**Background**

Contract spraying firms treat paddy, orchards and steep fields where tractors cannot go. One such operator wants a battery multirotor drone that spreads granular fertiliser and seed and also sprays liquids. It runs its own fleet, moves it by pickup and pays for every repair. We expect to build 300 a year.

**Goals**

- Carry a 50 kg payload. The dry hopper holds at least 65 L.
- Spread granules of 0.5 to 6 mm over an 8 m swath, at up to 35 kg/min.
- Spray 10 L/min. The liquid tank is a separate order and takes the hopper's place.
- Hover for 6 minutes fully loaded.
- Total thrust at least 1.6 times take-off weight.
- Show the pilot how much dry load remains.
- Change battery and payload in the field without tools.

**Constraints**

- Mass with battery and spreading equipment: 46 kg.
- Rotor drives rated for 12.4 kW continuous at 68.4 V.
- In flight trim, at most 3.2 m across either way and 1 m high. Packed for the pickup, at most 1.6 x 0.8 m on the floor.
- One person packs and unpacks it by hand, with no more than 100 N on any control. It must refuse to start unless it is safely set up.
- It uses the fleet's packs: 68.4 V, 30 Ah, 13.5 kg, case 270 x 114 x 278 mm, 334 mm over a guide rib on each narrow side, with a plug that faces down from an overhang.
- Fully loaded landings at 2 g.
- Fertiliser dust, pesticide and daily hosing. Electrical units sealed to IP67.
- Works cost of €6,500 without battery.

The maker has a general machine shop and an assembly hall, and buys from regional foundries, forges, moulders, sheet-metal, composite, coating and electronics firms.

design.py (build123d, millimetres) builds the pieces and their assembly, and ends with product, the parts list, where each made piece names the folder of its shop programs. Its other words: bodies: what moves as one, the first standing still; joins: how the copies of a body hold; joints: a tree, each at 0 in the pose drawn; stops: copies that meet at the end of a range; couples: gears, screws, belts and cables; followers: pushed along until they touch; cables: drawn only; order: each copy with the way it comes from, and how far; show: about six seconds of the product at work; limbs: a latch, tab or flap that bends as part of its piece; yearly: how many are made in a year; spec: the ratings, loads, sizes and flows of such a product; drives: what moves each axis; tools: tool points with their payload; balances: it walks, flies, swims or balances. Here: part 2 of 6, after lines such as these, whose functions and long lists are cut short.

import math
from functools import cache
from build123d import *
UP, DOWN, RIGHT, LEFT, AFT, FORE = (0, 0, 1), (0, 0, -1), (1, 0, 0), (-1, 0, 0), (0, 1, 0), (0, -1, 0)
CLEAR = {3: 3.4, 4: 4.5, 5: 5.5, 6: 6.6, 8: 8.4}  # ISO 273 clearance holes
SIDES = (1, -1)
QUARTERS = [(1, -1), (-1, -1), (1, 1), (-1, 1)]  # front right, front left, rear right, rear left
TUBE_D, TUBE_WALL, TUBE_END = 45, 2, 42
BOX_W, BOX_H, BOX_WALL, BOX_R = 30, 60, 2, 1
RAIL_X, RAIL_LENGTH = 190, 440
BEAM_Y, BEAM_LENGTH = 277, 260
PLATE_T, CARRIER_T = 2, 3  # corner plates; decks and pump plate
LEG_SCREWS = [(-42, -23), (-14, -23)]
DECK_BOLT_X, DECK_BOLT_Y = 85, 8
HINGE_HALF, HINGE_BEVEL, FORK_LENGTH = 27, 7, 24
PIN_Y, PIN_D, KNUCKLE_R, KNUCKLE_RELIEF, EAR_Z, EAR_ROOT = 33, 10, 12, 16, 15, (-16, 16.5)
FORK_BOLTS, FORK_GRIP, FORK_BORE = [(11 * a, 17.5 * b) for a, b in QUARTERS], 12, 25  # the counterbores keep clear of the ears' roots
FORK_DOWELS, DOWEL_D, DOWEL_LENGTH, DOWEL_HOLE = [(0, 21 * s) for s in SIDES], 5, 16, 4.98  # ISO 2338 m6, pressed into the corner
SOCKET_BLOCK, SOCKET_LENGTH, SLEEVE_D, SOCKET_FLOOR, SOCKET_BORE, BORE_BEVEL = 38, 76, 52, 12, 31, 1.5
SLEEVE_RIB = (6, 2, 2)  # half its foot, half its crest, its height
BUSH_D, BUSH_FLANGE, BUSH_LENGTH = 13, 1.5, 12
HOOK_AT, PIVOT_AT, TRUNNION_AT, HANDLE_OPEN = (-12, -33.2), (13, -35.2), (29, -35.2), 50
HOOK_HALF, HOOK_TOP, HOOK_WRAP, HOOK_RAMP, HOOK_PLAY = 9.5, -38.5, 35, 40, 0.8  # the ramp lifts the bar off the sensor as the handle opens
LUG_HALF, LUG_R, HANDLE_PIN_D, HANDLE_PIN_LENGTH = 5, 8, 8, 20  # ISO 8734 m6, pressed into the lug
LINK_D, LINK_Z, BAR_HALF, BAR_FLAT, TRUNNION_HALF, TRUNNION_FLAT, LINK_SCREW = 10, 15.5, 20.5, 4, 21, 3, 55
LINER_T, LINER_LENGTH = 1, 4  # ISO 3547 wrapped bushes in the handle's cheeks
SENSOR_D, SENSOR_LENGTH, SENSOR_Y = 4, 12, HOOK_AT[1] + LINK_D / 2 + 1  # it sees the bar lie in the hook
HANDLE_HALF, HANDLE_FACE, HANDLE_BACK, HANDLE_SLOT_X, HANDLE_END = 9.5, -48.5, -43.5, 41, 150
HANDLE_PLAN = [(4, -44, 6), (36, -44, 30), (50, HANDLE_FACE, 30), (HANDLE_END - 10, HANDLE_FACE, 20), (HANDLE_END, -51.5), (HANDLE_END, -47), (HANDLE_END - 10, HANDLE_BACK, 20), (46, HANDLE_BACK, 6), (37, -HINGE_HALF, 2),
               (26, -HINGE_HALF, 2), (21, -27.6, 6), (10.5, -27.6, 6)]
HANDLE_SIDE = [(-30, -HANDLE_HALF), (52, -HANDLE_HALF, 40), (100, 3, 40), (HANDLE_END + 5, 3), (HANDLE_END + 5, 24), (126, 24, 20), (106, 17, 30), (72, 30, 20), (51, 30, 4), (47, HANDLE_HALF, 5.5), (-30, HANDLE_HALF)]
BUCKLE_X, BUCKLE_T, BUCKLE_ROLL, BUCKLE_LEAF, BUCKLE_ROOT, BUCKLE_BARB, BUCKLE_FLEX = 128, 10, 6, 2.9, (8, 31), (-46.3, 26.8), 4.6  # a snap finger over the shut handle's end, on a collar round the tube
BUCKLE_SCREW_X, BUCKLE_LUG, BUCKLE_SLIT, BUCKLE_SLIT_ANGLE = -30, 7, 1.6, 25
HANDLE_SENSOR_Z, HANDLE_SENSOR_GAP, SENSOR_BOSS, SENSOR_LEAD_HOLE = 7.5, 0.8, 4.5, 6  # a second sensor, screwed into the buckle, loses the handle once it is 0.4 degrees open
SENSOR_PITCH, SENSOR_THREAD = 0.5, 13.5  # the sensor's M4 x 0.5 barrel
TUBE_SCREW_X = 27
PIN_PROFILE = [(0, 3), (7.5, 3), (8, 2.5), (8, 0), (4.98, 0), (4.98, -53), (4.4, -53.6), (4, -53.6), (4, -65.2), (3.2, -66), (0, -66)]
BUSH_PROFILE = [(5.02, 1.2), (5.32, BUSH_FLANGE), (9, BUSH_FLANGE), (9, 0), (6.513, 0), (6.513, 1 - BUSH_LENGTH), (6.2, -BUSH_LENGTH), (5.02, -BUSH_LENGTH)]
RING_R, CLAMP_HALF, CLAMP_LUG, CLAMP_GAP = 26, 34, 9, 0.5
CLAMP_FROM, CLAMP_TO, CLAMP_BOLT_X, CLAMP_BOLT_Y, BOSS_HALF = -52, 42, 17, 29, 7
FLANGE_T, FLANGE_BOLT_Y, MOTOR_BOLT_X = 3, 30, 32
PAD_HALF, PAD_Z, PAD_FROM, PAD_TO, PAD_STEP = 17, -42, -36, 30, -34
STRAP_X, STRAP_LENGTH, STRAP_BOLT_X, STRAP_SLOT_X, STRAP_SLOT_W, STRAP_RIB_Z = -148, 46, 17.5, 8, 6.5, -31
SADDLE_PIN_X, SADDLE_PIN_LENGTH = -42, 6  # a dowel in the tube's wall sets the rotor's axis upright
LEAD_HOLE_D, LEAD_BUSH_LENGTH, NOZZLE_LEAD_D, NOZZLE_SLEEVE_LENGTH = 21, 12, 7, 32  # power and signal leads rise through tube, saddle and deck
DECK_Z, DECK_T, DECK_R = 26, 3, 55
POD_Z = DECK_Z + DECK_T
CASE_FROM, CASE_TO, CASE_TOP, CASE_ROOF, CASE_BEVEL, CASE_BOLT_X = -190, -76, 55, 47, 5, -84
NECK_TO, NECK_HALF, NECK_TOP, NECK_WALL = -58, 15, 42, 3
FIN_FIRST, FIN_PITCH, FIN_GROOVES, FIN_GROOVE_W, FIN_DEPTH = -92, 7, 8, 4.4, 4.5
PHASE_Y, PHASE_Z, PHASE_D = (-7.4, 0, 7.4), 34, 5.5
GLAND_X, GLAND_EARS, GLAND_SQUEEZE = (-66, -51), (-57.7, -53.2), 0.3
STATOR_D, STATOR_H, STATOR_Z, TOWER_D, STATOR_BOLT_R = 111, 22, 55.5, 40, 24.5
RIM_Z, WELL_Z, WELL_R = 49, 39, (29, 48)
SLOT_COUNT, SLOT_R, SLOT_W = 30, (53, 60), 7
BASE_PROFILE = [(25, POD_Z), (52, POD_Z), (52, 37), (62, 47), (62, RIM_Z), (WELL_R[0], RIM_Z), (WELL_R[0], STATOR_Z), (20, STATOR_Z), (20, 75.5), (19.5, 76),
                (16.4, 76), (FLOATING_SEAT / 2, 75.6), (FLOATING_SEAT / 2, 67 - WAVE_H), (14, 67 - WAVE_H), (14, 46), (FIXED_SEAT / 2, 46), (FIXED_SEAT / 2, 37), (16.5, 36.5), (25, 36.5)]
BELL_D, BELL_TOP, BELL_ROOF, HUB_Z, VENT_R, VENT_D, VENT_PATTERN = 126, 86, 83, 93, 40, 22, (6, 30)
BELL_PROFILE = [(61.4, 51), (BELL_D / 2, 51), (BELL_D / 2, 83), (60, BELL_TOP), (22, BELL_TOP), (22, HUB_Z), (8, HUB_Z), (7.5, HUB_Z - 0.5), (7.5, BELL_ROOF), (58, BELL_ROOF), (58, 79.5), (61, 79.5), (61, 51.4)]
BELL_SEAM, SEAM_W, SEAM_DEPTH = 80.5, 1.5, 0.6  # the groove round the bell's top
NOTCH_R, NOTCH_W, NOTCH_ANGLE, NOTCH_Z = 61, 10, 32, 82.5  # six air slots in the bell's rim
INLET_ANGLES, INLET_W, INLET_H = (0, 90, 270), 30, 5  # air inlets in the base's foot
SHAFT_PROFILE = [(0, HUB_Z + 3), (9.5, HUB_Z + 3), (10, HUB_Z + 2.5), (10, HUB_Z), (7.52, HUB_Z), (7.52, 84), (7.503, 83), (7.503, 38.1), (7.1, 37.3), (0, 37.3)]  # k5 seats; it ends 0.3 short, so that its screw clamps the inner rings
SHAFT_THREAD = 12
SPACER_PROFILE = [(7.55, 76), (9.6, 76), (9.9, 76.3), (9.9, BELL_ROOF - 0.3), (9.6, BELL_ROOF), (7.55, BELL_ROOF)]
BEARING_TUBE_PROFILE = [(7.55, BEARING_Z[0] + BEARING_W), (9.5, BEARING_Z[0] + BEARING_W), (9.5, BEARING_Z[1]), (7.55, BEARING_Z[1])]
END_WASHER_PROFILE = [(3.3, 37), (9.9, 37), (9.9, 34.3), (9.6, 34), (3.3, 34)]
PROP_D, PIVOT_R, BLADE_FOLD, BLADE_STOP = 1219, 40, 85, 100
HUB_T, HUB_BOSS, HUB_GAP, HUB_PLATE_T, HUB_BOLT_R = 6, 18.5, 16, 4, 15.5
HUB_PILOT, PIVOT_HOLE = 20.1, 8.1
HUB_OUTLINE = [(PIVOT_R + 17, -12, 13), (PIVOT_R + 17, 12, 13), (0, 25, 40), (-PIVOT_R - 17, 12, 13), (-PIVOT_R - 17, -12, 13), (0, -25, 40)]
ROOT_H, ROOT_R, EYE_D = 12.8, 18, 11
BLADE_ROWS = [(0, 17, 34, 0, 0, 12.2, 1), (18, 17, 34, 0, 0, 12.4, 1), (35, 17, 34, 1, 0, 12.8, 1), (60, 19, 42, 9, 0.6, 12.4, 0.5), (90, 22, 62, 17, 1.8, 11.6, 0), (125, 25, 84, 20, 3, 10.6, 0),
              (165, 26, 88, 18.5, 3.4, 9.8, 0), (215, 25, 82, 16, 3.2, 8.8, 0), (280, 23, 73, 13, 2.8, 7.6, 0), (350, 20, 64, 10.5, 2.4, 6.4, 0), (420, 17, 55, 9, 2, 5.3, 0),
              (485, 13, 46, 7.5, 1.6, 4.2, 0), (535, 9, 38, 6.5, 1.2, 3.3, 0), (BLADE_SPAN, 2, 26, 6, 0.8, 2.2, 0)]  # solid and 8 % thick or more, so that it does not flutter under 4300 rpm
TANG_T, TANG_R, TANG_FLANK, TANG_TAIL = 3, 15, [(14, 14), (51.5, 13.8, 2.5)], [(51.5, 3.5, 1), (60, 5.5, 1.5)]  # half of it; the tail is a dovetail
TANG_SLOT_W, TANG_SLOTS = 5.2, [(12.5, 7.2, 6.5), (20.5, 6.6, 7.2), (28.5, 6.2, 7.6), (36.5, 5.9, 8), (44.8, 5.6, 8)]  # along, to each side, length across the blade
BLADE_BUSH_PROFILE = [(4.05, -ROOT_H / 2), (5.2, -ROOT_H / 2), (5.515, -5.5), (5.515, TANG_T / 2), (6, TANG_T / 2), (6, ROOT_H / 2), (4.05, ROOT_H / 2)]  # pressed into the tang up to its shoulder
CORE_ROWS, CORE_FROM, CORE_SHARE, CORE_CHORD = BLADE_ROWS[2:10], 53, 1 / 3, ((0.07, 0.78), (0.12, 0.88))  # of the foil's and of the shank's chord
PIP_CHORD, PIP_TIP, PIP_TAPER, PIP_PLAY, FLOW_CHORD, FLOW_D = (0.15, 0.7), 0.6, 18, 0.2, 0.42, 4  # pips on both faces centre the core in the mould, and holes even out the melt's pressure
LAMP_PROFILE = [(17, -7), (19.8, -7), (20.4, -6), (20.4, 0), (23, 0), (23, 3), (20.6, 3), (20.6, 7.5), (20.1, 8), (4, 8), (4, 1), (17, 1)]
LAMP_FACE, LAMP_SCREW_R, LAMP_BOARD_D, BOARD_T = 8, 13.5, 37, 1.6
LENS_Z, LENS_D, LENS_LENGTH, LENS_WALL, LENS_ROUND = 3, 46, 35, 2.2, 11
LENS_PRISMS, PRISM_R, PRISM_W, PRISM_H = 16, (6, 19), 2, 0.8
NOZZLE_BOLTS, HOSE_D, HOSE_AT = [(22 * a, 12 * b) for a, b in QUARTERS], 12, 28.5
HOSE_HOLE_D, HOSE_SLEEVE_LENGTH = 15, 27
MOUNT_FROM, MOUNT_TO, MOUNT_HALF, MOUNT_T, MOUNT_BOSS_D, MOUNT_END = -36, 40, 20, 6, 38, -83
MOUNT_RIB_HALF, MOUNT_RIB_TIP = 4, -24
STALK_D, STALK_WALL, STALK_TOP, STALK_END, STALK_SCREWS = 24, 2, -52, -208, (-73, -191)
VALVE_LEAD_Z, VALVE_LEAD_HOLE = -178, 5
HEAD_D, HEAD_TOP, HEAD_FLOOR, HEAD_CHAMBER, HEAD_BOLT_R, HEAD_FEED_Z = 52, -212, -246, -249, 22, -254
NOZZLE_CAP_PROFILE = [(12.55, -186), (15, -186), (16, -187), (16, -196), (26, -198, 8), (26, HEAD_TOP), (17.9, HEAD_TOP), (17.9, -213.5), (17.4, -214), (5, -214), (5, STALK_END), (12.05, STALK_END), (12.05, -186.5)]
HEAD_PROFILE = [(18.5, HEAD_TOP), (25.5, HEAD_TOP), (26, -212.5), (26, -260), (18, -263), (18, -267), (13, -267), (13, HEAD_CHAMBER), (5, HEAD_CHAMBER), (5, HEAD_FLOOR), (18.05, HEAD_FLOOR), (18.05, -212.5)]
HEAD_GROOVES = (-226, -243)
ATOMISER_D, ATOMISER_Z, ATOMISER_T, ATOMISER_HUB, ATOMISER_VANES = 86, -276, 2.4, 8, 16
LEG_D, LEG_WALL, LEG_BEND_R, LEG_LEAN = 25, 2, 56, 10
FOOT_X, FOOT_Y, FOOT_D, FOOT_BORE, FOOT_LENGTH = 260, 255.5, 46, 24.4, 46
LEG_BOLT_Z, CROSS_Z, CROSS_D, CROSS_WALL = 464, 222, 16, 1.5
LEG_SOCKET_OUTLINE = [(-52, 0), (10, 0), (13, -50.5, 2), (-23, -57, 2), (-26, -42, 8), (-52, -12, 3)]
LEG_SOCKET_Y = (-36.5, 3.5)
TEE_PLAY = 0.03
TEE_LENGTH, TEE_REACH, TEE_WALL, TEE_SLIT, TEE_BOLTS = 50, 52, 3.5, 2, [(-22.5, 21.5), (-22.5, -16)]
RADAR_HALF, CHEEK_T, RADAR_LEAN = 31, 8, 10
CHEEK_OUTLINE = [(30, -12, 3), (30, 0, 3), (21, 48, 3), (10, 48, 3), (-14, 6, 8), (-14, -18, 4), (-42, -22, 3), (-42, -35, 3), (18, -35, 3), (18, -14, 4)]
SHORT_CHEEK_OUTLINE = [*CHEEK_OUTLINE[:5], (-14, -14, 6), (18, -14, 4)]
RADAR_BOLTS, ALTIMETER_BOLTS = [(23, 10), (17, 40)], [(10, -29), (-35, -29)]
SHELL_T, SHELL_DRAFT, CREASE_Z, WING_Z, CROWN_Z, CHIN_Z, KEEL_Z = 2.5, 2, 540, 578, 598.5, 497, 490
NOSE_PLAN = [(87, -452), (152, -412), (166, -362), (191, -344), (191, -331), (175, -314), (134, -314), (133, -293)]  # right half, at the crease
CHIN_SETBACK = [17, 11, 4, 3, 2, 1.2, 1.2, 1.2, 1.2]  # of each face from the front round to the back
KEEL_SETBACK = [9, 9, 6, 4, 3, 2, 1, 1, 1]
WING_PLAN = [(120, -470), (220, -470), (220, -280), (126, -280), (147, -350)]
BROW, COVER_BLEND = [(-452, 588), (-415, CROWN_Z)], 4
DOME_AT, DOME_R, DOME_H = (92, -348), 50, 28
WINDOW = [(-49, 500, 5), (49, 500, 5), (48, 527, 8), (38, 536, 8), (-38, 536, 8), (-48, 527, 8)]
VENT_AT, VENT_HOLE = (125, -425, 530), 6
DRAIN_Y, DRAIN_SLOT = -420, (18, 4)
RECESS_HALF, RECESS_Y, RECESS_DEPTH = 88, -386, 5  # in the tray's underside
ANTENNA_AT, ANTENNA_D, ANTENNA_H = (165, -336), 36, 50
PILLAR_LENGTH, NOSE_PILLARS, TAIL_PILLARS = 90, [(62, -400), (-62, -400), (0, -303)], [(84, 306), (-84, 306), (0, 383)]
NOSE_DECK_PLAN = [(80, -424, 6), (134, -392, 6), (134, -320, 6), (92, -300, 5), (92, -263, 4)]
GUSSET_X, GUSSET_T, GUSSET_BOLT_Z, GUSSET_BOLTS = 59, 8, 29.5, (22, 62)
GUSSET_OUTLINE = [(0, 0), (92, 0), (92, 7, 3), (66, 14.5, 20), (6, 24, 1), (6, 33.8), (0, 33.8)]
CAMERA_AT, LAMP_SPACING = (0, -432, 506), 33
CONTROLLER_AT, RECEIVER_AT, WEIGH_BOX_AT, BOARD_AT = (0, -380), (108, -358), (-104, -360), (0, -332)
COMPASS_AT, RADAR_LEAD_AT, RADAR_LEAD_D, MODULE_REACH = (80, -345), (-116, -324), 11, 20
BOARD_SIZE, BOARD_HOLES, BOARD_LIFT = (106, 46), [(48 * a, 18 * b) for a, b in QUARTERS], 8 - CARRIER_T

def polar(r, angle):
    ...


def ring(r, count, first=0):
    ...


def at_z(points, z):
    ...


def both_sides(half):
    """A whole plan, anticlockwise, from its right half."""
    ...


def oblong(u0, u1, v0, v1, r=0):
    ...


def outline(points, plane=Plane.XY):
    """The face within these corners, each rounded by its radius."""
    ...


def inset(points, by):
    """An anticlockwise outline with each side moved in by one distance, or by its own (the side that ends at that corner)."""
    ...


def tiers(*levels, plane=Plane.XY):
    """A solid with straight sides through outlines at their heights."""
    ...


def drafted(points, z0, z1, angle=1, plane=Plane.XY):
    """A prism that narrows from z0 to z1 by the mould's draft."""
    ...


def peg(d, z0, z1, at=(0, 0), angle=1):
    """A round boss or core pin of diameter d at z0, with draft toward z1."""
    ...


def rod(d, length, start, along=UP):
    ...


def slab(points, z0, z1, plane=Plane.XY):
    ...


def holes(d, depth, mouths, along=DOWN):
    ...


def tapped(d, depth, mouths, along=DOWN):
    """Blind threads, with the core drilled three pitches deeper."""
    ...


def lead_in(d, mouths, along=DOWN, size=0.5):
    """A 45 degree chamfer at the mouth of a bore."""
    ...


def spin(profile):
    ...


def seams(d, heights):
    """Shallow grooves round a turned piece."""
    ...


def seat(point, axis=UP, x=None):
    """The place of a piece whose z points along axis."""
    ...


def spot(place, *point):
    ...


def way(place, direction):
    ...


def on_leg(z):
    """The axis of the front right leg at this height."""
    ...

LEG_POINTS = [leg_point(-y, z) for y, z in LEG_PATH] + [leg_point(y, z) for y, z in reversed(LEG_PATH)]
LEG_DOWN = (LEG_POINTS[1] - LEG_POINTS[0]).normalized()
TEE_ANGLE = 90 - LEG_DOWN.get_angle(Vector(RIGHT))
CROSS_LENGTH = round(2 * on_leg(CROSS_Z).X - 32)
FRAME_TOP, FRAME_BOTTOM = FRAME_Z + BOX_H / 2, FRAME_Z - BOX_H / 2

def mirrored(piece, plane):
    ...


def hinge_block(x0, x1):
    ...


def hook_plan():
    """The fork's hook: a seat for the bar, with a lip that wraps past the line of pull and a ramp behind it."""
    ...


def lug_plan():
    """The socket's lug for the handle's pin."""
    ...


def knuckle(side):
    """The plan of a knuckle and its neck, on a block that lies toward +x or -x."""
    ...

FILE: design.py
@cache
def make_hinge_fork():
    with BuildPart() as fork:
        add(hinge_block(-FORK_LENGTH, 0))
        extrude(knuckle(-1), HINGE_HALF, both=True)
        add(slab(oblong(EAR_ROOT[1], 50, -EAR_Z, EAR_Z, 4.2), EAR_ROOT[0], 20, Plane.YZ), mode=Mode.SUBTRACT)
        extrude(hook_plan(), HOOK_HALF, both=True)
        holes(FORK_BORE, FORK_LENGTH, [(0, 0, 0)], LEFT)
        holes(CLEAR[6], FORK_LENGTH, [(0, y, z) for y, z in FORK_BOLTS], LEFT)
        holes(11, FORK_LENGTH - FORK_GRIP + 1, [(1, y, z) for y, z in FORK_BOLTS], LEFT)
        holes(DOWEL_D + 0.03, FORK_LENGTH, [(0, y, z) for y, z in FORK_DOWELS], LEFT)
        holes(PIN_D, 2 * HINGE_HALF, [(0, PIN_Y, HINGE_HALF)])
        for s in SIDES:
            lead_in(PIN_D, [(0, PIN_Y, s * HINGE_HALF)], (0, 0, -s))
        lead_in(FORK_BORE, [(0, 0, 0)], LEFT, BORE_BEVEL)
        holes(SENSOR_D + 0.1, 23, [(HOOK_AT[0], HOOK_AT[1], 0)], AFT)
    return fork.part


KNUCKLE_Z = EAR_Z - BUSH_FLANGE - 0.1


def sleeve_section():
    r, (foot, crest, high) = SLEEVE_D / 2, SLEEVE_RIB
    with BuildSketch() as section:
        Circle(r)
        with PolarLocations(0, 4, 45):
            add(outline([(r - 3, -foot), (r + high, -crest, 1), (r + high, crest, 1), (r - 3, foot)]))
        fillet([v for v in section.vertices() if abs(Vector(v).length - r) < 0.001 and abs(v.Y) > 1], 4.2)
    return section.sketch


@cache
def make_tube_socket():
    with BuildPart() as socket:
        add(hinge_block(0, SOCKET_BLOCK))
        extrude(Plane.YZ * sleeve_section(), SOCKET_LENGTH, RIGHT)
        for s in SIDES:
            holes(2 * KNUCKLE_RELIEF, HINGE_HALF, [(0, PIN_Y, s * KNUCKLE_Z)], (0, 0, s))
        extrude(knuckle(1), KNUCKLE_Z, both=True)
        extrude(outline(lug_plan()), LUG_HALF, both=True)
        holes(TUBE_D + 0.2, SOCKET_LENGTH, [(SOCKET_FLOOR, 0, 0)], RIGHT)
        holes(SOCKET_BORE, SOCKET_FLOOR, [(0, 0, 0)], RIGHT)
        holes(BUSH_D, 2 * KNUCKLE_Z, [(0, PIN_Y, KNUCKLE_Z)])
        holes(HANDLE_PIN_D - 0.02, 2 * LUG_HALF, [(*PIVOT_AT, LUG_HALF)])
        for s in SIDES:
            lead_in(BUSH_D, [(0, PIN_Y, s * KNUCKLE_Z)], (0, 0, -s))
        lead_in(TUBE_D + 0.2, [(SOCKET_LENGTH, 0, 0)], LEFT, 1)
        lead_in(SOCKET_BORE, [(0, 0, 0)], RIGHT, BORE_BEVEL)
        holes(4, 2 * HINGE_HALF, [(TUBE_SCREW_X, 0, HINGE_HALF)])
    return socket.part


@cache
def make_lock_handle_right():
    heel = [spot(Pos(*PIVOT_AT) * Rot(0, 0, HANDLE_OPEN), -back, -HINGE_HALF - PIVOT_AT[1], 0) for back in (3, 6)]  # lies on the socket when the handle is open
    with BuildPart() as handle:
        extrude(outline(HANDLE_PLAN + [(p.X, p.Y) for p in heel]), 40, both=True)
        extrude(outline(HANDLE_SIDE, Plane.XZ), 60, mode=Mode.INTERSECT)
        add(slab(oblong(-10, HANDLE_SLOT_X, -LUG_HALF - 0.1, LUG_HALF + 0.1, 4.2), 0, 60, Plane.XZ), mode=Mode.SUBTRACT)
        for d, at in ((HANDLE_PIN_D, PIVOT_AT), (LINK_D, TRUNNION_AT)):
            holes(d + 2 * LINER_T, 2 * HANDLE_HALF, [(*at, HANDLE_HALF)])
    return handle.part


@cache
def make_lock_handle_left():
    return mirrored(make_lock_handle_right(), Plane.XY)


def link_pin(half):
    r = LINK_D / 2
    return [(0, half), (r - 0.6, half), (r, half - 0.6), (r, 0.6 - half), (r - 0.6, -half), (0, -half)]


@cache
def make_lock_trunnion():
    with BuildPart() as trunnion:
        spin(link_pin(TRUNNION_HALF))
        add([slab(oblong(TRUNNION_FLAT, LINK_D, -LINK_D, LINK_D), s * (HANDLE_HALF + 0.2), s * TRUNNION_HALF) for s in SIDES], mode=Mode.SUBTRACT)
        holes(5.2, LINK_D, [(TRUNNION_FLAT, 0, s * LINK_Z) for s in SIDES], LEFT)
    return trunnion.part


@cache
def make_lock_bar():
    with BuildPart() as bar:
        spin(link_pin(BAR_HALF))
        add([slab(oblong(BAR_FLAT, LINK_D, -LINK_D, LINK_D), s * (HOOK_HALF + 1), s * BAR_HALF) for s in SIDES], mode=Mode.SUBTRACT)  # seats for the lock nuts
        holes(5, LINK_D, [(BAR_FLAT, 0, s * LINK_Z) for s in SIDES], LEFT)
    return bar.part


BUCKLE_LEVEL, BUCKLE_CLAMP = Rot(0, 0, -BUCKLE_ROLL), Rot(0, 0, BUCKLE_SLIT_ANGLE)
HANDLE_SENSOR = BUCKLE_LEVEL * seat((HANDLE_BACK + HANDLE_SENSOR_GAP, HANDLE_SENSOR_Z, BUCKLE_T / 2), LEFT)


@cache
def make_lock_buckle():
    """A slit collar on the tube, with a finger that snaps over the shut handle and a boss for the sensor that sees it."""
    (root, under), (barb, tip) = BUCKLE_ROOT, BUCKLE_BARB
    top = under + BUCKLE_LEAF
    with BuildPart() as buckle:
        with BuildSketch():
            Circle(SLEEVE_D / 2)
            add(outline([(22, 12), (17, top, 6), (barb - 8, top, 4), (barb - 14, top + 2.5), (barb - 14, top - 1), (barb - 1.5, tip), (barb, tip), (barb, under, 0.5), (root + 2, under, 2.5), (root + 2, 18)]))
            add(BUCKLE_CLAMP * outline(oblong(BUCKLE_SCREW_X - 4.5, -20, -BUCKLE_LUG, BUCKLE_LUG, 1.5)))
            add(BUCKLE_LEVEL * outline(oblong(HANDLE_BACK + HANDLE_SENSOR_GAP, -20, HANDLE_SENSOR_Z - SENSOR_BOSS, HANDLE_SENSOR_Z + SENSOR_BOSS, 1.5)))
            Circle(TUBE_D / 2, mode=Mode.SUBTRACT)
            add(BUCKLE_CLAMP * outline(oblong(-40, 0, -BUCKLE_SLIT / 2, BUCKLE_SLIT / 2)), mode=Mode.SUBTRACT)
        extrude(amount=BUCKLE_T)
        holes(CLEAR[3], BUCKLE_LUG, [spot(BUCKLE_CLAMP, BUCKLE_SCREW_X, -BUCKLE_LUG, BUCKLE_T / 2)], way(BUCKLE_CLAMP, AFT))
        holes(3, BUCKLE_LUG, [spot(BUCKLE_CLAMP, BUCKLE_SCREW_X, BUCKLE_LUG, BUCKLE_T / 2)], way(BUCKLE_CLAMP, FORE))
        for d, depth in ((SENSOR_D, SENSOR_THREAD), (SENSOR_D - SENSOR_PITCH, SLEEVE_D / 2)):
            holes(d, depth, [HANDLE_SENSOR.position], way(HANDLE_SENSOR, DOWN))
    return buckle.part


@cache
def make_hinge_pin():
    with BuildPart() as pin:
        spin(PIN_PROFILE)
    return pin.part


@cache
def make_hinge_bush():
    with BuildPart() as bush:
        spin(BUSH_PROFILE)
    return bush.part


# ---------------------------------------------------------------- motor pod

def half_ring(side):
    with BuildSketch() as band:
        Circle(RING_R)
        add(outline(oblong(-CLAMP_HALF, CLAMP_HALF, -side * 40, side * CLAMP_GAP)), mode=Mode.SUBTRACT)
    return band.sketch


FLANGE_Z = DECK_Z - FLANGE_T


def saddle_section():
    with BuildSketch() as section:
        add(half_ring(1))
        add(outline(both_sides([(CLAMP_HALF, CLAMP_GAP, 1), (CLAMP_HALF, CLAMP_LUG, 1), (21, CLAMP_LUG), (21, FLANGE_Z, 2), (CLAMP_HALF, FLANGE_Z, 1), (CLAMP_HALF, DECK_Z, 1)])))
        Circle(TUBE_D / 2, mode=Mode.SUBTRACT)
    return section.sketch


def cap_section(half, depth, hollow):
    with BuildSketch() as section:
        add(half_ring(-1))
        add(outline(oblong(-CLAMP_HALF, CLAMP_HALF, -CLAMP_LUG, -CLAMP_GAP, 1)))
        add(outline(oblong(-half, half, depth, -15, 2)))
        Circle(TUBE_D / 2, mode=Mode.SUBTRACT)
        if hollow:
            add(outline(oblong(-7.5, 7.5, PAD_STEP + 2.5, -RING_R, 1.5)), mode=Mode.SUBTRACT)
    return section.sketch


CLAMP_BOLTS = [(a * CLAMP_BOLT_X, b * CLAMP_BOLT_Y) for a, b in QUARTERS]
STRAP_BOLTS = [(STRAP_X + a * STRAP_BOLT_X, b * CLAMP_BOLT_Y) for a, b in QUARTERS]
CASE_BOLTS = [(CASE_BOLT_X, s * CLAMP_BOLT_Y) for s in SIDES]
MOTOR_BOLTS = [(a * MOTOR_BOLT_X, b * FLANGE_BOLT_Y) for a, b in QUARTERS]
SADDLE_BOLTS = [(STRAP_X, s * FLANGE_BOLT_Y) for s in SIDES]
STRAP_FROM = STRAP_X - STRAP_LENGTH / 2
CLAMP_GAPS = [(CLAMP_FROM - 9, -CLAMP_BOLT_X - BOSS_HALF), (BOSS_HALF - CLAMP_BOLT_X, CLAMP_BOLT_X - BOSS_HALF), (CLAMP_BOLT_X + BOSS_HALF, CLAMP_TO + 9)]


def leave_bosses(gaps):
    """Cuts the extruded lugs away between the screws' bosses."""
    add([slab(oblong(a, b, s * (RING_R + 0.2), s * 45, 3.5), -CLAMP_LUG - 1, CLAMP_LUG + 1) for a, b in gaps for s in SIDES], mode=Mode.SUBTRACT)


@cache
def make_motor_saddle():
    with BuildPart() as saddle:
        extrude(Plane.YZ.offset(CLAMP_FROM) * saddle_section(), CLAMP_TO - CLAMP_FROM, RIGHT)
        leave_bosses(CLAMP_GAPS)
        holes(5, CLAMP_LUG, at_z(CLAMP_BOLTS, 0), UP)
        holes(CLEAR[4], FLANGE_T, at_z(MOTOR_BOLTS, DECK_Z))
        holes(DOWEL_HOLE, 5, [(SADDLE_PIN_X, 0, DECK_Z)])
    return saddle.part


@cache
def make_motor_cap():
    with BuildPart() as cap:
        extrude(Plane.YZ.offset(CLAMP_FROM) * cap_section(PAD_HALF, PAD_Z, True), CLAMP_TO - CLAMP_FROM, RIGHT)
        add([slab(oblong(a, b, -20, 20), PAD_STEP, PAD_Z) for a, b in ((CLAMP_FROM, PAD_FROM), (PAD_TO, CLAMP_TO))], mode=Mode.SUBTRACT)
        leave_bosses(CLAMP_GAPS)
        holes(CLEAR[5], CLAMP_LUG, at_z(CLAMP_BOLTS, 0))
        tapped(4, 10, at_z(NOZZLE_BOLTS, PAD_Z), UP)
        holes(HOSE_HOLE_D, 24, [(HOSE_AT, 0, PAD_Z)], UP)  # nozzle hose
        holes(NOZZLE_LEAD_D, 24, [(0, 0, PAD_Z)], UP)  # nozzle lead
    return cap.part


@cache
def make_strap_saddle():
    with BuildPart() as saddle:
        extrude(Plane.YZ.offset(STRAP_FROM) * saddle_section(), STRAP_LENGTH, RIGHT)
        leave_bosses([(STRAP_X - 12, STRAP_X + 12)])
        holes(4, CLAMP_LUG, at_z(STRAP_BOLTS, 0), UP)
        holes(CLEAR[4], FLANGE_T, at_z(SADDLE_BOLTS, DECK_Z))
        holes(LEAD_HOLE_D, 10, [(STRAP_X, 0, DECK_Z)])
    return saddle.part


@cache
def make_pod_strap():
    with BuildPart() as strap:
        extrude(Plane.YZ.offset(STRAP_FROM) * cap_section(5, STRAP_RIB_Z, False), STRAP_LENGTH, RIGHT)
        with BuildSketch():
            with Locations([(STRAP_X + a * STRAP_SLOT_X, b * 19) for a, b in QUARTERS]):
                SlotOverall(22, STRAP_SLOT_W, rotation=90)
        extrude(amount=STRAP_RIB_Z, mode=Mode.SUBTRACT)
        holes(CLEAR[4], CLAMP_LUG, at_z(STRAP_BOLTS, 0))
    return strap.part


@cache
def make_pod_deck():
    with BuildPart() as deck:
        with BuildSketch(Plane.XY.offset(DECK_Z)):
            Circle(DECK_R)
            add(outline(oblong(CASE_FROM, 0, -CLAMP_HALF, CLAMP_HALF, 10)))
            with Locations((STRAP_X, 0)):
                Circle(LEAD_HOLE_D / 2, mode=Mode.SUBTRACT)
            Circle(26, mode=Mode.SUBTRACT)
            add([sector(CLAMP_HALF + 1, WELL_R[1] - 1, middle, 56, 4) for middle in (90, 270)], mode=Mode.SUBTRACT)  # air goes in and spray drains out
        extrude(amount=DECK_T)
        holes(CLEAR[4], DECK_T, at_z(MOTOR_BOLTS + SADDLE_BOLTS + CASE_BOLTS, POD_Z))
    return deck.part


CASE_PLAN = oblong(CASE_FROM, CASE_TO, -CLAMP_HALF, CLAMP_HALF, 10)
CHANNEL_HALF, CHANNEL_TOP = NECK_HALF - NECK_WALL, NECK_TOP - NECK_WALL


def lead_channel(x0, x1, squeeze=0.0):
    """The way of the phase leads from the controller into the motor"""
    return slab(oblong(x0, x1, -CHANNEL_HALF, CHANNEL_HALF), POD_Z, CHANNEL_TOP + squeeze)


@cache
def make_phase_gland():
    with BuildPart() as gland:
        add(lead_channel(*GLAND_X, GLAND_SQUEEZE))
        add(slab(oblong(*GLAND_EARS, -NECK_HALF, NECK_HALF), POD_Z, CHANNEL_TOP + GLAND_SQUEEZE))
        holes(PHASE_D + 0.3, GLAND_X[1] - GLAND_X[0], [(GLAND_X[0], y, PHASE_Z) for y in PHASE_Y], RIGHT)
    return gland.part


@cache
def make_controller_housing():
    with BuildPart() as case:
        extrude(outline(CASE_PLAN, Plane.XY.offset(POD_Z)), CASE_TOP - POD_Z)
        chamfer(case.edges().group_by(Axis.Z)[-1], CASE_BEVEL)
        neck = [(CASE_TO - 1, -NECK_HALF - 7), (CASE_TO, -NECK_HALF - 7), (CASE_TO, -NECK_HALF, 5.5), (NECK_TO, -NECK_HALF, 2), (NECK_TO, NECK_HALF, 2), (CASE_TO, NECK_HALF, 5.5), (CASE_TO, NECK_HALF + 7), (CASE_TO - 1, NECK_HALF + 7)]
        add(slab(neck, POD_Z, NECK_TOP))
        with BuildSketch(Plane.XY.offset(CASE_TOP)):
            with Locations([(FIN_FIRST - k * FIN_PITCH, 0) for k in range(FIN_GROOVES)]):
                Rectangle(FIN_GROOVE_W, 3 * CLAMP_HALF)
        extrude(amount=-FIN_DEPTH, mode=Mode.SUBTRACT)
        half = [(CASE_FROM + 3, 30, 8), (-159, 30, 6), (-155, 23, 6), (-141, 23, 6), (-137, 30, 6), (-94, 30, 6), (-90, 23, 6), (CASE_TO - 3, 23, 6)]
        add(slab(half + [(x, -y, r) for x, y, r in reversed(half)], POD_Z, CASE_ROOF), mode=Mode.SUBTRACT)
        add(lead_channel(CASE_TO - 6, NECK_TO + 1), mode=Mode.SUBTRACT)
        tapped(4, 10, at_z(SADDLE_BOLTS + CASE_BOLTS, POD_Z), UP)
    return case.part


def sector(r0, r1, middle, angle, corner=0):
    with BuildSketch() as window:
        Circle(r1)
        Circle(r0, mode=Mode.SUBTRACT)
        add(outline([(0, 0), polar(2 * r1, middle - angle / 2), polar(2 * r1, middle + angle / 2)]), mode=Mode.INTERSECT)
        if corner:
            fillet(window.vertices(), corner)
    return window.face()


STATOR_BOLTS = ring(STATOR_BOLT_R, 4, 45)
HUB_BOLTS = ring(HUB_BOLT_R, 4, 45)


@cache
def make_motor_base():
    with BuildPart() as base:
        spin(BASE_PROFILE)
        add(Solid.revolve(outline(oblong(*WELL_R, WELL_Z, RIM_Z), Plane.XZ), 360, Axis.Z), mode=Mode.SUBTRACT)
        for middle in range(0, 360, 90):  # cooling air and the phase leads pass
            extrude(sector(WELL_R[0] + 1, WELL_R[1] - 1, middle, 64, 6), WELL_Z, UP, mode=Mode.SUBTRACT)
        with BuildSketch():
            with PolarLocations(sum(SLOT_R) / 2, SLOT_COUNT):
                RectangleRounded(SLOT_R[1] - SLOT_R[0], SLOT_W, 2.2)
        extrude(amount=RIM_Z, mode=Mode.SUBTRACT)
        holes(4, WELL_Z - POD_Z, at_z(MOTOR_BOLTS, WELL_Z))
        tapped(3, 8, at_z(STATOR_BOLTS, STATOR_Z))
        add(lead_channel(NECK_TO, -42), mode=Mode.SUBTRACT)
        add([Rot(0, 0, angle) * slab(oblong(WELL_R[1] - 8, DECK_R, -INLET_W / 2, INLET_W / 2), POD_Z, POD_Z + INLET_H) for angle in INLET_ANGLES], mode=Mode.SUBTRACT)
    return base.part


@cache
def make_motor_bell():
    with BuildPart() as bell:
        spin(BELL_PROFILE)
        seams(BELL_D, [BELL_SEAM])
        holes(VENT_D, BELL_TOP - BELL_ROOF, at_z(ring(VENT_R, *VENT_PATTERN), BELL_TOP))  # the blade nuts stand over two of them
        with BuildSketch(Plane.XY.offset(NOTCH_Z)):
            with PolarLocations(0, *VENT_PATTERN):
                SlotArc(Edge.make_three_point_arc(*[polar(NOTCH_R, s * NOTCH_ANGLE / 2) for s in (-1, 0, 1)]), NOTCH_W)
        extrude(amount=BELL_TOP - NOTCH_Z, mode=Mode.SUBTRACT)
        holes(5, HUB_Z - BELL_ROOF, at_z(HUB_BOLTS, HUB_Z))
    return bell.part


@cache
def make_motor_shaft():
    with BuildPart() as shaft:
        spin(SHAFT_PROFILE)
        tapped(6, SHAFT_THREAD, [(0, 0, SHAFT_PROFILE[-1][1])], UP)
    return shaft.part


@cache
def make_shaft_spacer():
    with BuildPart() as spacer:
        spin(SPACER_PROFILE)
    return spacer.part


@cache
def make_bearing_tube():
    """Carries the press's push and the shaft screw's pull from one inner ring to the other"""
    with BuildPart() as tube:
        spin(BEARING_TUBE_PROFILE)
    return tube.part


@cache
def make_end_washer():
    with BuildPart() as washer:
        spin(END_WASHER_PROFILE)
    return washer.part


PIVOTS = [(s * PIVOT_R, 0) for s in SIDES]


@cache
def make_propeller_hub():
    with BuildPart() as hub:
        extrude(outline(HUB_OUTLINE), HUB_T + HUB_GAP)
        add([slab(oblong(s * HUB_BOSS, s * 70, -30, 30), HUB_T, 30) for s in SIDES], mode=Mode.SUBTRACT)
        holes(HUB_PILOT, HUB_T + HUB_GAP, [(0, 0, 0)], UP)  # centres on the shaft's head
        lead_in(HUB_PILOT, [(0, 0, 0)], UP)
        holes(CLEAR[5], HUB_T + HUB_GAP, at_z(HUB_BOLTS, 0), UP)
        holes(PIVOT_HOLE, HUB_T, at_z(PIVOTS, 0), UP)
    return hub.part


@cache
def make_hub_plate():
    with BuildPart() as plate:
        extrude(outline(HUB_OUTLINE), HUB_PLATE_T)
        holes(CLEAR[5], HUB_PLATE_T, at_z(HUB_BOLTS, 0), UP)
        holes(8.3, HUB_PLATE_T, at_z(PIVOTS, 0), UP)
    return plate.part


def blade_point(row, s, lift=0.0):
    """A point of a blade section: s runs from the leading edge (0) to the trailing edge (1), lift stands off the camber line."""
    x, lead, chord, pitch, camber = row[:5]
    return Vector(x, lead - s * chord, (lead - s * chord) * math.tan(math.radians(pitch)) + 4 * camber * s * (1 - s) + lift)


def blade_half(row, s):
    """Half the thickness of a blade section at s."""
    thickness, full = row[5:]
    foil, shank = 2.6 * math.sqrt(s) * (1 - s), (1 - (2 * s - 1) ** 4) ** 0.4
    return 0.45 + (thickness / 2 - 0.45) * (full * shank + (1 - full) * foil)


def blade_section(row):
    stations = (0.015, 0.06, 0.15, 0.3, 0.5, 0.7, 0.85, 0.94, 0.985, 1)
    top, under = ([blade_point(row, s, side * blade_half(row, s)) for s in stations] for side in SIDES)
    round_nose = [math.acos(1 - 2 * s) for s in stations[:-1]] + [3.05]
    skin = Edge.make_spline([*top[::-1], blade_point(row, 0), *under], parameters=[*(-t for t in round_nose[::-1]), 0, *round_nose])
    return Wire([skin, Edge.make_line(under[-1], top[-1])])


def core_section(row):
    front, back = (foil + (shank - foil) * row[6] for foil, shank in zip(*CORE_CHORD))
    stations = [front + (back - front) * k / 4 for k in range(5)]
    top, under = ([blade_point(row, s, side * CORE_SHARE * blade_half(row, s)) for s in stations] for side in SIDES)
    return Wire([Edge.make_spline(top, parameters=[0, 1, 2, 3, 4]), Edge.make_line(top[-1], under[-1]), Edge.make_spline(under[::-1], parameters=[0, 1, 2, 3, 4]), Edge.make_line(under[0], top[0])])


@cache
def whole_blade():
    h, lean = ROOT_H / 2, ROOT_H / 2 * math.tan(math.radians(1.5))
    with BuildPart() as blade:
        spin([(0, h), (ROOT_R - lean, h), (ROOT_R, 0), (ROOT_R - lean, -h), (0, -h)])
        add(Solid.make_loft([blade_section(row) for row in BLADE_ROWS]))
        holes(2 * BLADE_BUSH_PROFILE[0][0], ROOT_H, [(0, 0, h)])
    return blade.part


def tang_plan():
    half = [polar(TANG_R, 86), *TANG_FLANK, *TANG_TAIL]
    return [(x, -y, *r) for x, y, *r in half] + half[::-1]


@cache
def make_blade_tang():
    with BuildPart() as tang:
        with BuildSketch():
            Circle(TANG_R)
            add(outline(tang_plan()))
            for x, y, length in TANG_SLOTS:
                with Locations([(x, s * y) for s in SIDES]):
                    SlotOverall(length, TANG_SLOT_W, rotation=90, mode=Mode.SUBTRACT)
        extrude(amount=TANG_T / 2, both=True)
        holes(EYE_D, TANG_T, [(0, 0, TANG_T / 2)])
    return tang.part


def core_pip(row, s, side):
    """A cone that stands on the camber line and ends just short of the blade's face."""
    high = blade_half(row, s) - PIP_PLAY
    return Solid.make_cone(PIP_TIP / 2 + high * math.tan(math.radians(PIP_TAPER)), PIP_TIP / 2, high, Plane(blade_point(row, s), z_dir=(0, 0, side)))


@cache
def make_blade_core_ccw():
    with BuildPart() as core:
        add(Solid.make_loft([core_section(row) for row in CORE_ROWS], ruled=True))
        split(bisect_by=Plane.YZ.offset(CORE_FROM), keep=Keep.TOP)
        add(slab(tang_plan(), -ROOT_H, ROOT_H), mode=Mode.SUBTRACT)
        add([core_pip(row, s, side) for row in CORE_ROWS[2:-1] for s in PIP_CHORD for side in SIDES])
        holes(FLOW_D, ROOT_H, [blade_point(row, FLOW_CHORD, ROOT_H / 2) for row in CORE_ROWS[2:-1]])
    return core.part


@cache
def make_blade_core_cw():
    return mirrored(make_blade_core_ccw(), Plane.XZ)


@cache
def make_blade_ccw():
    with BuildPart() as blade:
        add(whole_blade())
        for insert in (make_blade_bush(), make_blade_tang(), make_blade_core_ccw()):
            add(insert, mode=Mode.SUBTRACT)
    return blade.part


@cache
def make_blade_cw():
    return mirrored(make_blade_ccw(), Plane.XZ)

@cache
def make_blade_bush():
    with BuildPart() as bush:
        spin(BLADE_BUSH_PROFILE)
    return bush.part


LAMP_SCREWS = [(s * LAMP_SCREW_R, 0) for s in SIDES]


@cache
def make_lamp_base():
    with BuildPart() as base:
        spin(LAMP_PROFILE)
        holes(3, 7, at_z(LAMP_SCREWS, LAMP_FACE))
    return base.part


@cache
def make_lamp_board():
    with BuildPart() as board:
        add(rod(LAMP_BOARD_D, BOARD_T, (0, 0, 0)))
        holes(3.2, BOARD_T, at_z(LAMP_SCREWS, BOARD_T))
        holes(6, BOARD_T, [(0, 0, BOARD_T)])
    return board.part


def lens_body(wall=0.0):
    r = LENS_D / 2 - wall
    with BuildPart() as body:
        spin([(0, 0), (r, 0), (r - (LENS_LENGTH - wall) * math.tan(math.radians(1)), LENS_LENGTH - wall, LENS_ROUND - wall), (0, LENS_LENGTH - wall)])
    return body.part


@cache
def make_lamp_lens():
    with BuildPart() as lens:
        add(lens_body())
        prisms = [drafted(oblong(*PRISM_R, -PRISM_W / 2, PRISM_W / 2), LENS_LENGTH - LENS_ROUND / 2, LENS_LENGTH + PRISM_H, 3).rotate(Axis.Z, 360 * k / LENS_PRISMS) for k in range(LENS_PRISMS)]
        add([prism & lens_body(-PRISM_H) for prism in prisms])
        add(lens_body(LENS_WALL), mode=Mode.SUBTRACT)
    return lens.part


# ---------------------------------------------------------------- nozzle

HEAD_BOLTS = ring(HEAD_BOLT_R, 3, 60)
NOZZLE_MOTOR_BOLTS = [(0, s * 9.5) for s in SIDES]


@cache
def make_nozzle_mount():
    with BuildPart() as mount:
        add(slab(oblong(MOUNT_FROM, MOUNT_TO, -MOUNT_HALF, MOUNT_HALF, 8), PAD_Z, PAD_Z - MOUNT_T))
        with BuildSketch(Plane.XY.offset(MOUNT_END)) as boss:
            Circle(MOUNT_BOSS_D / 2)
            add(outline(oblong(MOUNT_FROM, 0, -MOUNT_RIB_HALF, MOUNT_RIB_HALF)))
            fillet([v for v in boss.vertices() if MOUNT_FROM + 1 < v.X < 0 and abs(v.Y) > 1], 4.2)
        extrude(amount=PAD_Z - MOUNT_END)
        add(slab([(MOUNT_FROM, PAD_Z - MOUNT_T), (MOUNT_FROM, MOUNT_END), (MOUNT_RIB_TIP, MOUNT_END)], -MOUNT_HALF, MOUNT_HALF, Plane.XZ), mode=Mode.SUBTRACT)
        holes(STALK_D + 0.1, STALK_TOP - MOUNT_END, [(0, 0, MOUNT_END)], UP)
        lead_in(STALK_D + 0.1, [(0, 0, MOUNT_END)], UP)
        holes(NOZZLE_LEAD_D, 12, [(0, 0, PAD_Z)])
        holes(HOSE_HOLE_D, MOUNT_T, [(HOSE_AT, 0, PAD_Z)])
        holes(CLEAR[4], MOUNT_T, at_z(NOZZLE_BOLTS, PAD_Z))
        holes(4, 9, [(0, MOUNT_BOSS_D / 2, STALK_SCREWS[0])], FORE)
    return mount.part


@cache
def make_nozzle_stalk():
    with BuildPart() as stalk:
        spin(oblong(STALK_D / 2 - STALK_WALL, STALK_D / 2, STALK_END, STALK_TOP))
        holes(CLEAR[4], 4, [(0, STALK_D / 2, z) for z in STALK_SCREWS], FORE)
        holes(VALVE_LEAD_HOLE, 4, [(STALK_D / 2, 0, VALVE_LEAD_Z)], LEFT)
    return stalk.part


@cache
def make_nozzle_cap():
    with BuildPart() as cap:
        spin(NOZZLE_CAP_PROFILE)
        holes(CLEAR[3], 12, at_z(HEAD_BOLTS, HEAD_TOP), UP)
        holes(6, 12, at_z(HEAD_BOLTS, HEAD_TOP + 6), UP)
        holes(4, 6, [(0, 16, STALK_SCREWS[1])], FORE)
    return cap.part


@cache
def make_nozzle_housing():
    with BuildPart() as housing:
        spin(HEAD_PROFILE)
        seams(HEAD_D, HEAD_GROOVES)
        tapped(3, 8, at_z(HEAD_BOLTS, HEAD_TOP))
        holes(CLEAR[3], 3, at_z(NOZZLE_MOTOR_BOLTS, HEAD_FLOOR))
        holes(8, 15, [(HEAD_D / 2, 0, HEAD_FEED_Z)], LEFT)  # the liquid washes the floor under the motor
    return housing.part


def vane(profile, thickness, angle):
    """A radial rib of this side view, thinner toward its top."""
    with BuildPart() as rib:
        extrude(outline(profile, Plane.XZ), thickness, both=True)
        low, high, reach = min(p[1] for p in profile), max(p[1] for p in profile), max(p[0] for p in profile)
        add(drafted(oblong(-reach, 2 * reach, -thickness / 2, thickness / 2), low, high + 0.1, 1.5), mode=Mode.INTERSECT)
    return rib.part.rotate(Axis.Z, angle)


@cache
def make_atomiser_disc():
    r, t = ATOMISER_D / 2, ATOMISER_T
    with BuildPart() as disc:
        spin([(0, 0), (r, 0), (r - 0.1, t - 0.8), (r - 5, t), (5.2, t), (5, ATOMISER_HUB), (0, ATOMISER_HUB)])
        extrude(flatted(5.1, 2.05), ATOMISER_HUB, UP, taper=-0.5, mode=Mode.SUBTRACT)
        add([vane([(14, 1), (r - 2, 1), (r - 2.2, t + 0.3), (19, 8), (14.3, 8)], 1.5, 360 * k / ATOMISER_VANES) for k in range(ATOMISER_VANES)])
    return disc.part


# ---------------------------------------------------------------- landing gear

@cache
def make_leg_loop():
    with BuildPart() as leg:
        with BuildLine() as path:
            FilletPolyline(*LEG_POINTS, radius=LEG_BEND_R)
        with BuildSketch(Plane(LEG_POINTS[0], z_dir=LEG_DOWN)):
            Circle(LEG_D / 2)
            Circle(LEG_D / 2 - LEG_WALL, mode=Mode.SUBTRACT)
        sweep(path=path.wire())
        bolt = on_leg(LEG_BOLT_Z)
        holes(CLEAR[5], 40, [(bolt.X, s * bolt.Y - 20, bolt.Z) for s in SIDES], AFT)
    return leg.part


LEG_SOCKET_AT = Vector(RAIL_X, -BEAM_Y, FRAME_BOTTOM - PLATE_T)


@cache
def make_leg_socket_right():
    bolt = on_leg(LEG_BOLT_Z) - LEG_SOCKET_AT
    with BuildPart() as socket:
        add(slab(LEG_SOCKET_OUTLINE, -LEG_SOCKET_Y[0], -LEG_SOCKET_Y[1], Plane.XZ))
        holes(LEG_D + 0.25, 45, [LEG_POINTS[0] - LEG_SOCKET_AT - LEG_DOWN * 0.2], LEG_DOWN)
        holes(CLEAR[5], LEG_SOCKET_Y[1] - LEG_SOCKET_Y[0], [(bolt.X, LEG_SOCKET_Y[0], bolt.Z)], AFT)
        tapped(6, 12.5, at_z(LEG_SCREWS, 0))
    return socket.part


@cache
def make_leg_socket_left():
    return mirrored(make_leg_socket_right(), Plane.YZ)


@cache
def make_foot_sleeve():
    r, h = FOOT_D / 2, FOOT_LENGTH / 2
    grooves = [p for z in (-8, 8) for p in ((r, z - 3, 1), (r - 3, z - 1.5, 1), (r - 3, z + 1.5, 1), (r, z + 3, 1))]
    with BuildPart() as sleeve:
        spin([(FOOT_BORE / 2, -h), (r - 4, -h, 2), (r, 5 - h, 4), *grooves, (r, h - 5, 4), (r - 4, h, 2), (FOOT_BORE / 2, h)])
    return sleeve.part


TEE_INBOARD = Vector(*polar(1, 180 - TEE_ANGLE))


@cache
def tee_body():
    web = [(-8, -24), (-8, 24), (-26, 30, 6), (-42, 10), (-40, -2), (-26, -24, 6)]
    sleeves = []
    for d, start, end, angle in ((LEG_D, -TEE_LENGTH / 2, TEE_LENGTH / 2, 90), (CROSS_D, 0, TEE_REACH, 180 - TEE_ANGLE)):
        with BuildPart() as sleeve:
            add(rod(d + 2 * TEE_WALL, end - start, (start, 0, 0), RIGHT))
            add(tiers(*[(oblong(start + lean, end - lean, -d, d), z) for z, lean in ((-20, 0.7), (0, 0), (20, 0.7))]), mode=Mode.INTERSECT)  # the die's draft
        sleeves.append(sleeve.part.rotate(Axis.Z, angle))
    with BuildPart() as body:
        add(sleeves)
        add([drafted(web, 0, s * (TEE_SLIT / 2 + TEE_WALL), 2) for s in SIDES])
    return body.part


@cache
def make_tee_clamp():
    with BuildPart() as tee:
        add(tee_body())
        add(slab(oblong(-60, 0, -30, 30), -TEE_SLIT / 2, TEE_SLIT / 2), mode=Mode.SUBTRACT)
        holes(LEG_D + TEE_PLAY, 2 * TEE_LENGTH, [(0, -TEE_LENGTH, 0)], AFT)
        holes(CROSS_D + TEE_PLAY, TEE_REACH + 1, [(0, 0, 0)], TEE_INBOARD)
        holes(CLEAR[4], 12, at_z(TEE_BOLTS, 6))
    return tee.part


@cache
def make_cross_tube():
    with BuildPart() as tube:
        spin(oblong(CROSS_D / 2 - CROSS_WALL, CROSS_D / 2, -CROSS_LENGTH / 2, CROSS_LENGTH / 2))
    return tube.part


def radar_cheek(side_view, bolts):
    with BuildPart() as cheek:
        extrude(outline(side_view), CHEEK_T)
        holes(CROSS_D + 0.3, CHEEK_T, [(0, 0, CHEEK_T)])
        holes(CLEAR[4], CHEEK_T, at_z(bolts, CHEEK_T))
        holes(4, 8, [(-14, 0, CHEEK_T / 2)], RIGHT)
    return cheek.part


@cache
def make_front_cheek():
    return radar_cheek(CHEEK_OUTLINE, RADAR_BOLTS + ALTIMETER_BOLTS)


@cache
def make_rear_cheek():
    return radar_cheek(SHORT_CHEEK_OUTLINE, RADAR_BOLTS)


# ---------------------------------------------------------------- nose and tail

def facet(points, wall, inside):
    """Cuts away what lies outside the plane through three points, moved in by wall."""
    a, b, c = map(Vector, points)
    normal = (b - a).cross(c - a).normalized()
    normal = normal if normal.dot(a - Vector(inside)) > 0 else -normal
    split(bisect_by=Plane(a - normal * wall, z_dir=normal), keep=Keep.BOTTOM)


NOSE_RIM = both_sides(NOSE_PLAN)


def round_the_nose(setbacks):
    return [*setbacks, *reversed(setbacks[1:-1])]


@cache
def nose_cover_body(wall=0.0):
    sphere = (DOME_R ** 2 + DOME_H ** 2) / (2 * DOME_H)
    with BuildPart() as body:
        add(drafted(inset(NOSE_RIM, wall), CREASE_Z, CROWN_Z - wall, SHELL_DRAFT))
        facet([(0, *BROW[0]), (100, *BROW[0]), (0, *BROW[1])], wall, (0, -350, CREASE_Z))
        wings = [drafted(inset(WING_PLAN, -wall), WING_Z - wall, CROWN_Z + DOME_H, -8)]
        wings.append(wings[0].mirror(Plane.YZ))
        add(wings, mode=Mode.SUBTRACT)
        level = [edge for edge in body.edges() if abs((edge % 0).Z) < 0.5 and edge.center().Z > WING_Z - SHELL_T - 1]
        eaves = [edge for edge in level if edge.center().Z < WING_Z + 1 and edge.center().Y < -310 and edge.geom_type != GeomType.LINE]
        fillet(eaves + [edge for edge in level if edge.center().Z > WING_Z + 1 and edge.center().Y < -400], COVER_BLEND - wall)
        dome = Solid.make_sphere(sphere - wall, Plane((*DOME_AT, CROWN_Z + DOME_H - sphere)), angle1=0)
        add(dome.split(Plane.XY.offset(CROWN_Z - wall), keep=Keep.TOP).cut(*wings))
    return body.part


def cover_rebate():
    return drafted(inset(NOSE_RIM, 1.2), CREASE_Z, CREASE_Z + 2.2, SHELL_DRAFT)  # for the tray's tongue


@cache
def make_nose_cover():
    with BuildPart() as cover:
        add(nose_cover_body())
        add(nose_cover_body(SHELL_T), mode=Mode.SUBTRACT)
        add(cover_rebate(), mode=Mode.SUBTRACT)
        holes(CLEAR[4], SHELL_T, at_z(NOSE_PILLARS, CROWN_Z))
        holes(12.4, SHELL_T, [(s * ANTENNA_AT[0], ANTENNA_AT[1], WING_Z) for s in SIDES])
    return cover.part


@cache
def nose_tray_body(wall=0.0):
    sides = round_the_nose([wall * math.hypot(1, s / (CREASE_Z - CHIN_Z)) for s in CHIN_SETBACK])
    rim = inset(NOSE_RIM, sides)
    chin = inset(rim, round_the_nose(CHIN_SETBACK))
    keel = inset(chin, round_the_nose([s * (1 - wall / 7) for s in KEEL_SETBACK]))
    with BuildPart() as body:
        add(tiers((rim, CREASE_Z), (chin, CHIN_Z + wall / 2), (keel, KEEL_Z + wall)))
        add(drafted(inset(oblong(-RECESS_HALF, RECESS_HALF, RECESS_Y, -BEAM_Y, 6), -wall), KEEL_Z + wall, KEEL_Z + RECESS_DEPTH + wall, 15), mode=Mode.SUBTRACT)
    return body.part


NOSE_DECK_Z = FRAME_BOTTOM - CARRIER_T


def camera_window(reach=460):
    return drafted(WINDOW, 425, reach, -1.5, Plane.XZ)


def tray_notch():
    return drafted(oblong(-94, 94, -298, -285), NOSE_DECK_Z, CREASE_Z + 3, -1)  # deck and cables pass


def tray_screw_wells():
    return [peg(10, KEEL_Z, NOSE_DECK_Z - SHELL_T, at) for at in NOSE_PILLARS]


def vent_way(side):
    (x0, y0), (x1, y1) = NOSE_PLAN[:2]
    return Vector(side * (y0 - y1), x1 - x0).normalized()


@cache
def nose_tray_moulding():
    with BuildPart() as tray:
        add(nose_tray_body())
        add(drafted(inset(NOSE_RIM, 1.4), CREASE_Z, CREASE_Z + 2, SHELL_DRAFT))  # tongue
        add([nose_tray_body(SHELL_T), slab(inset(NOSE_RIM, round_the_nose([SHELL_T * math.hypot(1, s / (CREASE_Z - CHIN_Z)) for s in CHIN_SETBACK])), CREASE_Z, CREASE_Z + 2)], mode=Mode.SUBTRACT)
        add([peg(14.5, KEEL_Z + 1, NOSE_DECK_Z, at) & nose_tray_body() for at in NOSE_PILLARS])
        add([*tray_screw_wells(), camera_window()], mode=Mode.SUBTRACT)
        add(tray_notch(), mode=Mode.SUBTRACT)
        holes(CLEAR[4], SHELL_T, at_z(NOSE_PILLARS, NOSE_DECK_Z))
        holes(RADAR_LEAD_D, SHELL_T, [(*RADAR_LEAD_AT, KEEL_Z)], UP)
        add(slab(oblong(-DRAIN_SLOT[0] / 2, DRAIN_SLOT[0] / 2, DRAIN_Y - DRAIN_SLOT[1] / 2, DRAIN_Y + DRAIN_SLOT[1] / 2, 1.5), KEEL_Z, KEEL_Z + SHELL_T), mode=Mode.SUBTRACT)  # wash water drains out
    return tray.part


@cache
def make_nose_tray():
    with BuildPart() as tray:
        add(nose_tray_moulding())
        for s in SIDES:
            holes(VENT_HOLE, 16, [Vector(s * VENT_AT[0], *VENT_AT[1:]) - vent_way(s) * 8], vent_way(s))
    return tray.part


CAMERA_BOLTS = [(s * 30, CAMERA_AT[1] + 16) for s in SIDES]
MODULE_BOLTS = [(at[0], at[1] + s * MODULE_REACH) for at in (RECEIVER_AT, WEIGH_BOX_AT) for s in SIDES]
BOARD_BOLTS = [(BOARD_AT[0] + x, BOARD_AT[1] + y) for x, y in BOARD_HOLES]
GUSSET_FEET = [(s * GUSSET_X, -BEAM_Y - BOX_W / 2 - y) for s in SIDES for y in GUSSET_BOLTS]


@cache
def make_nose_deck():
    with BuildPart() as deck:
        extrude(outline(both_sides(NOSE_DECK_PLAN)), CARRIER_T)
        holes(CLEAR[5], CARRIER_T, [(s * DECK_BOLT_X, -BEAM_Y - DECK_BOLT_Y, 0) for s in SIDES], UP)
        holes(CLEAR[4], CARRIER_T, at_z([*NOSE_PILLARS, COMPASS_AT, *GUSSET_FEET], 0), UP)
        holes(CLEAR[3], CARRIER_T, at_z(CAMERA_BOLTS + MODULE_BOLTS, 0), UP)
        holes(4.2, CARRIER_T, at_z(BOARD_BOLTS, 0), UP)
        holes(RADAR_LEAD_D, CARRIER_T, [(*RADAR_LEAD_AT, 0)], UP)
    return deck.part


@cache
def make_nose_gusset():
    with BuildPart() as gusset:
        extrude(outline(GUSSET_OUTLINE), GUSSET_T)
        holes(CLEAR[4], GUSSET_OUTLINE[-2][0], [(0, GUSSET_BOLT_Z, GUSSET_T / 2)], RIGHT)
        tapped(4, 9, [(x, 0, GUSSET_T / 2) for x in GUSSET_BOLTS], AFT)
    return gusset.part


@cache
def make_adapter_board():
    with BuildPart() as board:
        with BuildSketch():
            RectangleRounded(*BOARD_SIZE, 3)
        extrude(amount=BOARD_T)
        holes(3.2, BOARD_T, at_z(BOARD_HOLES, BOARD_T))
    return board.part
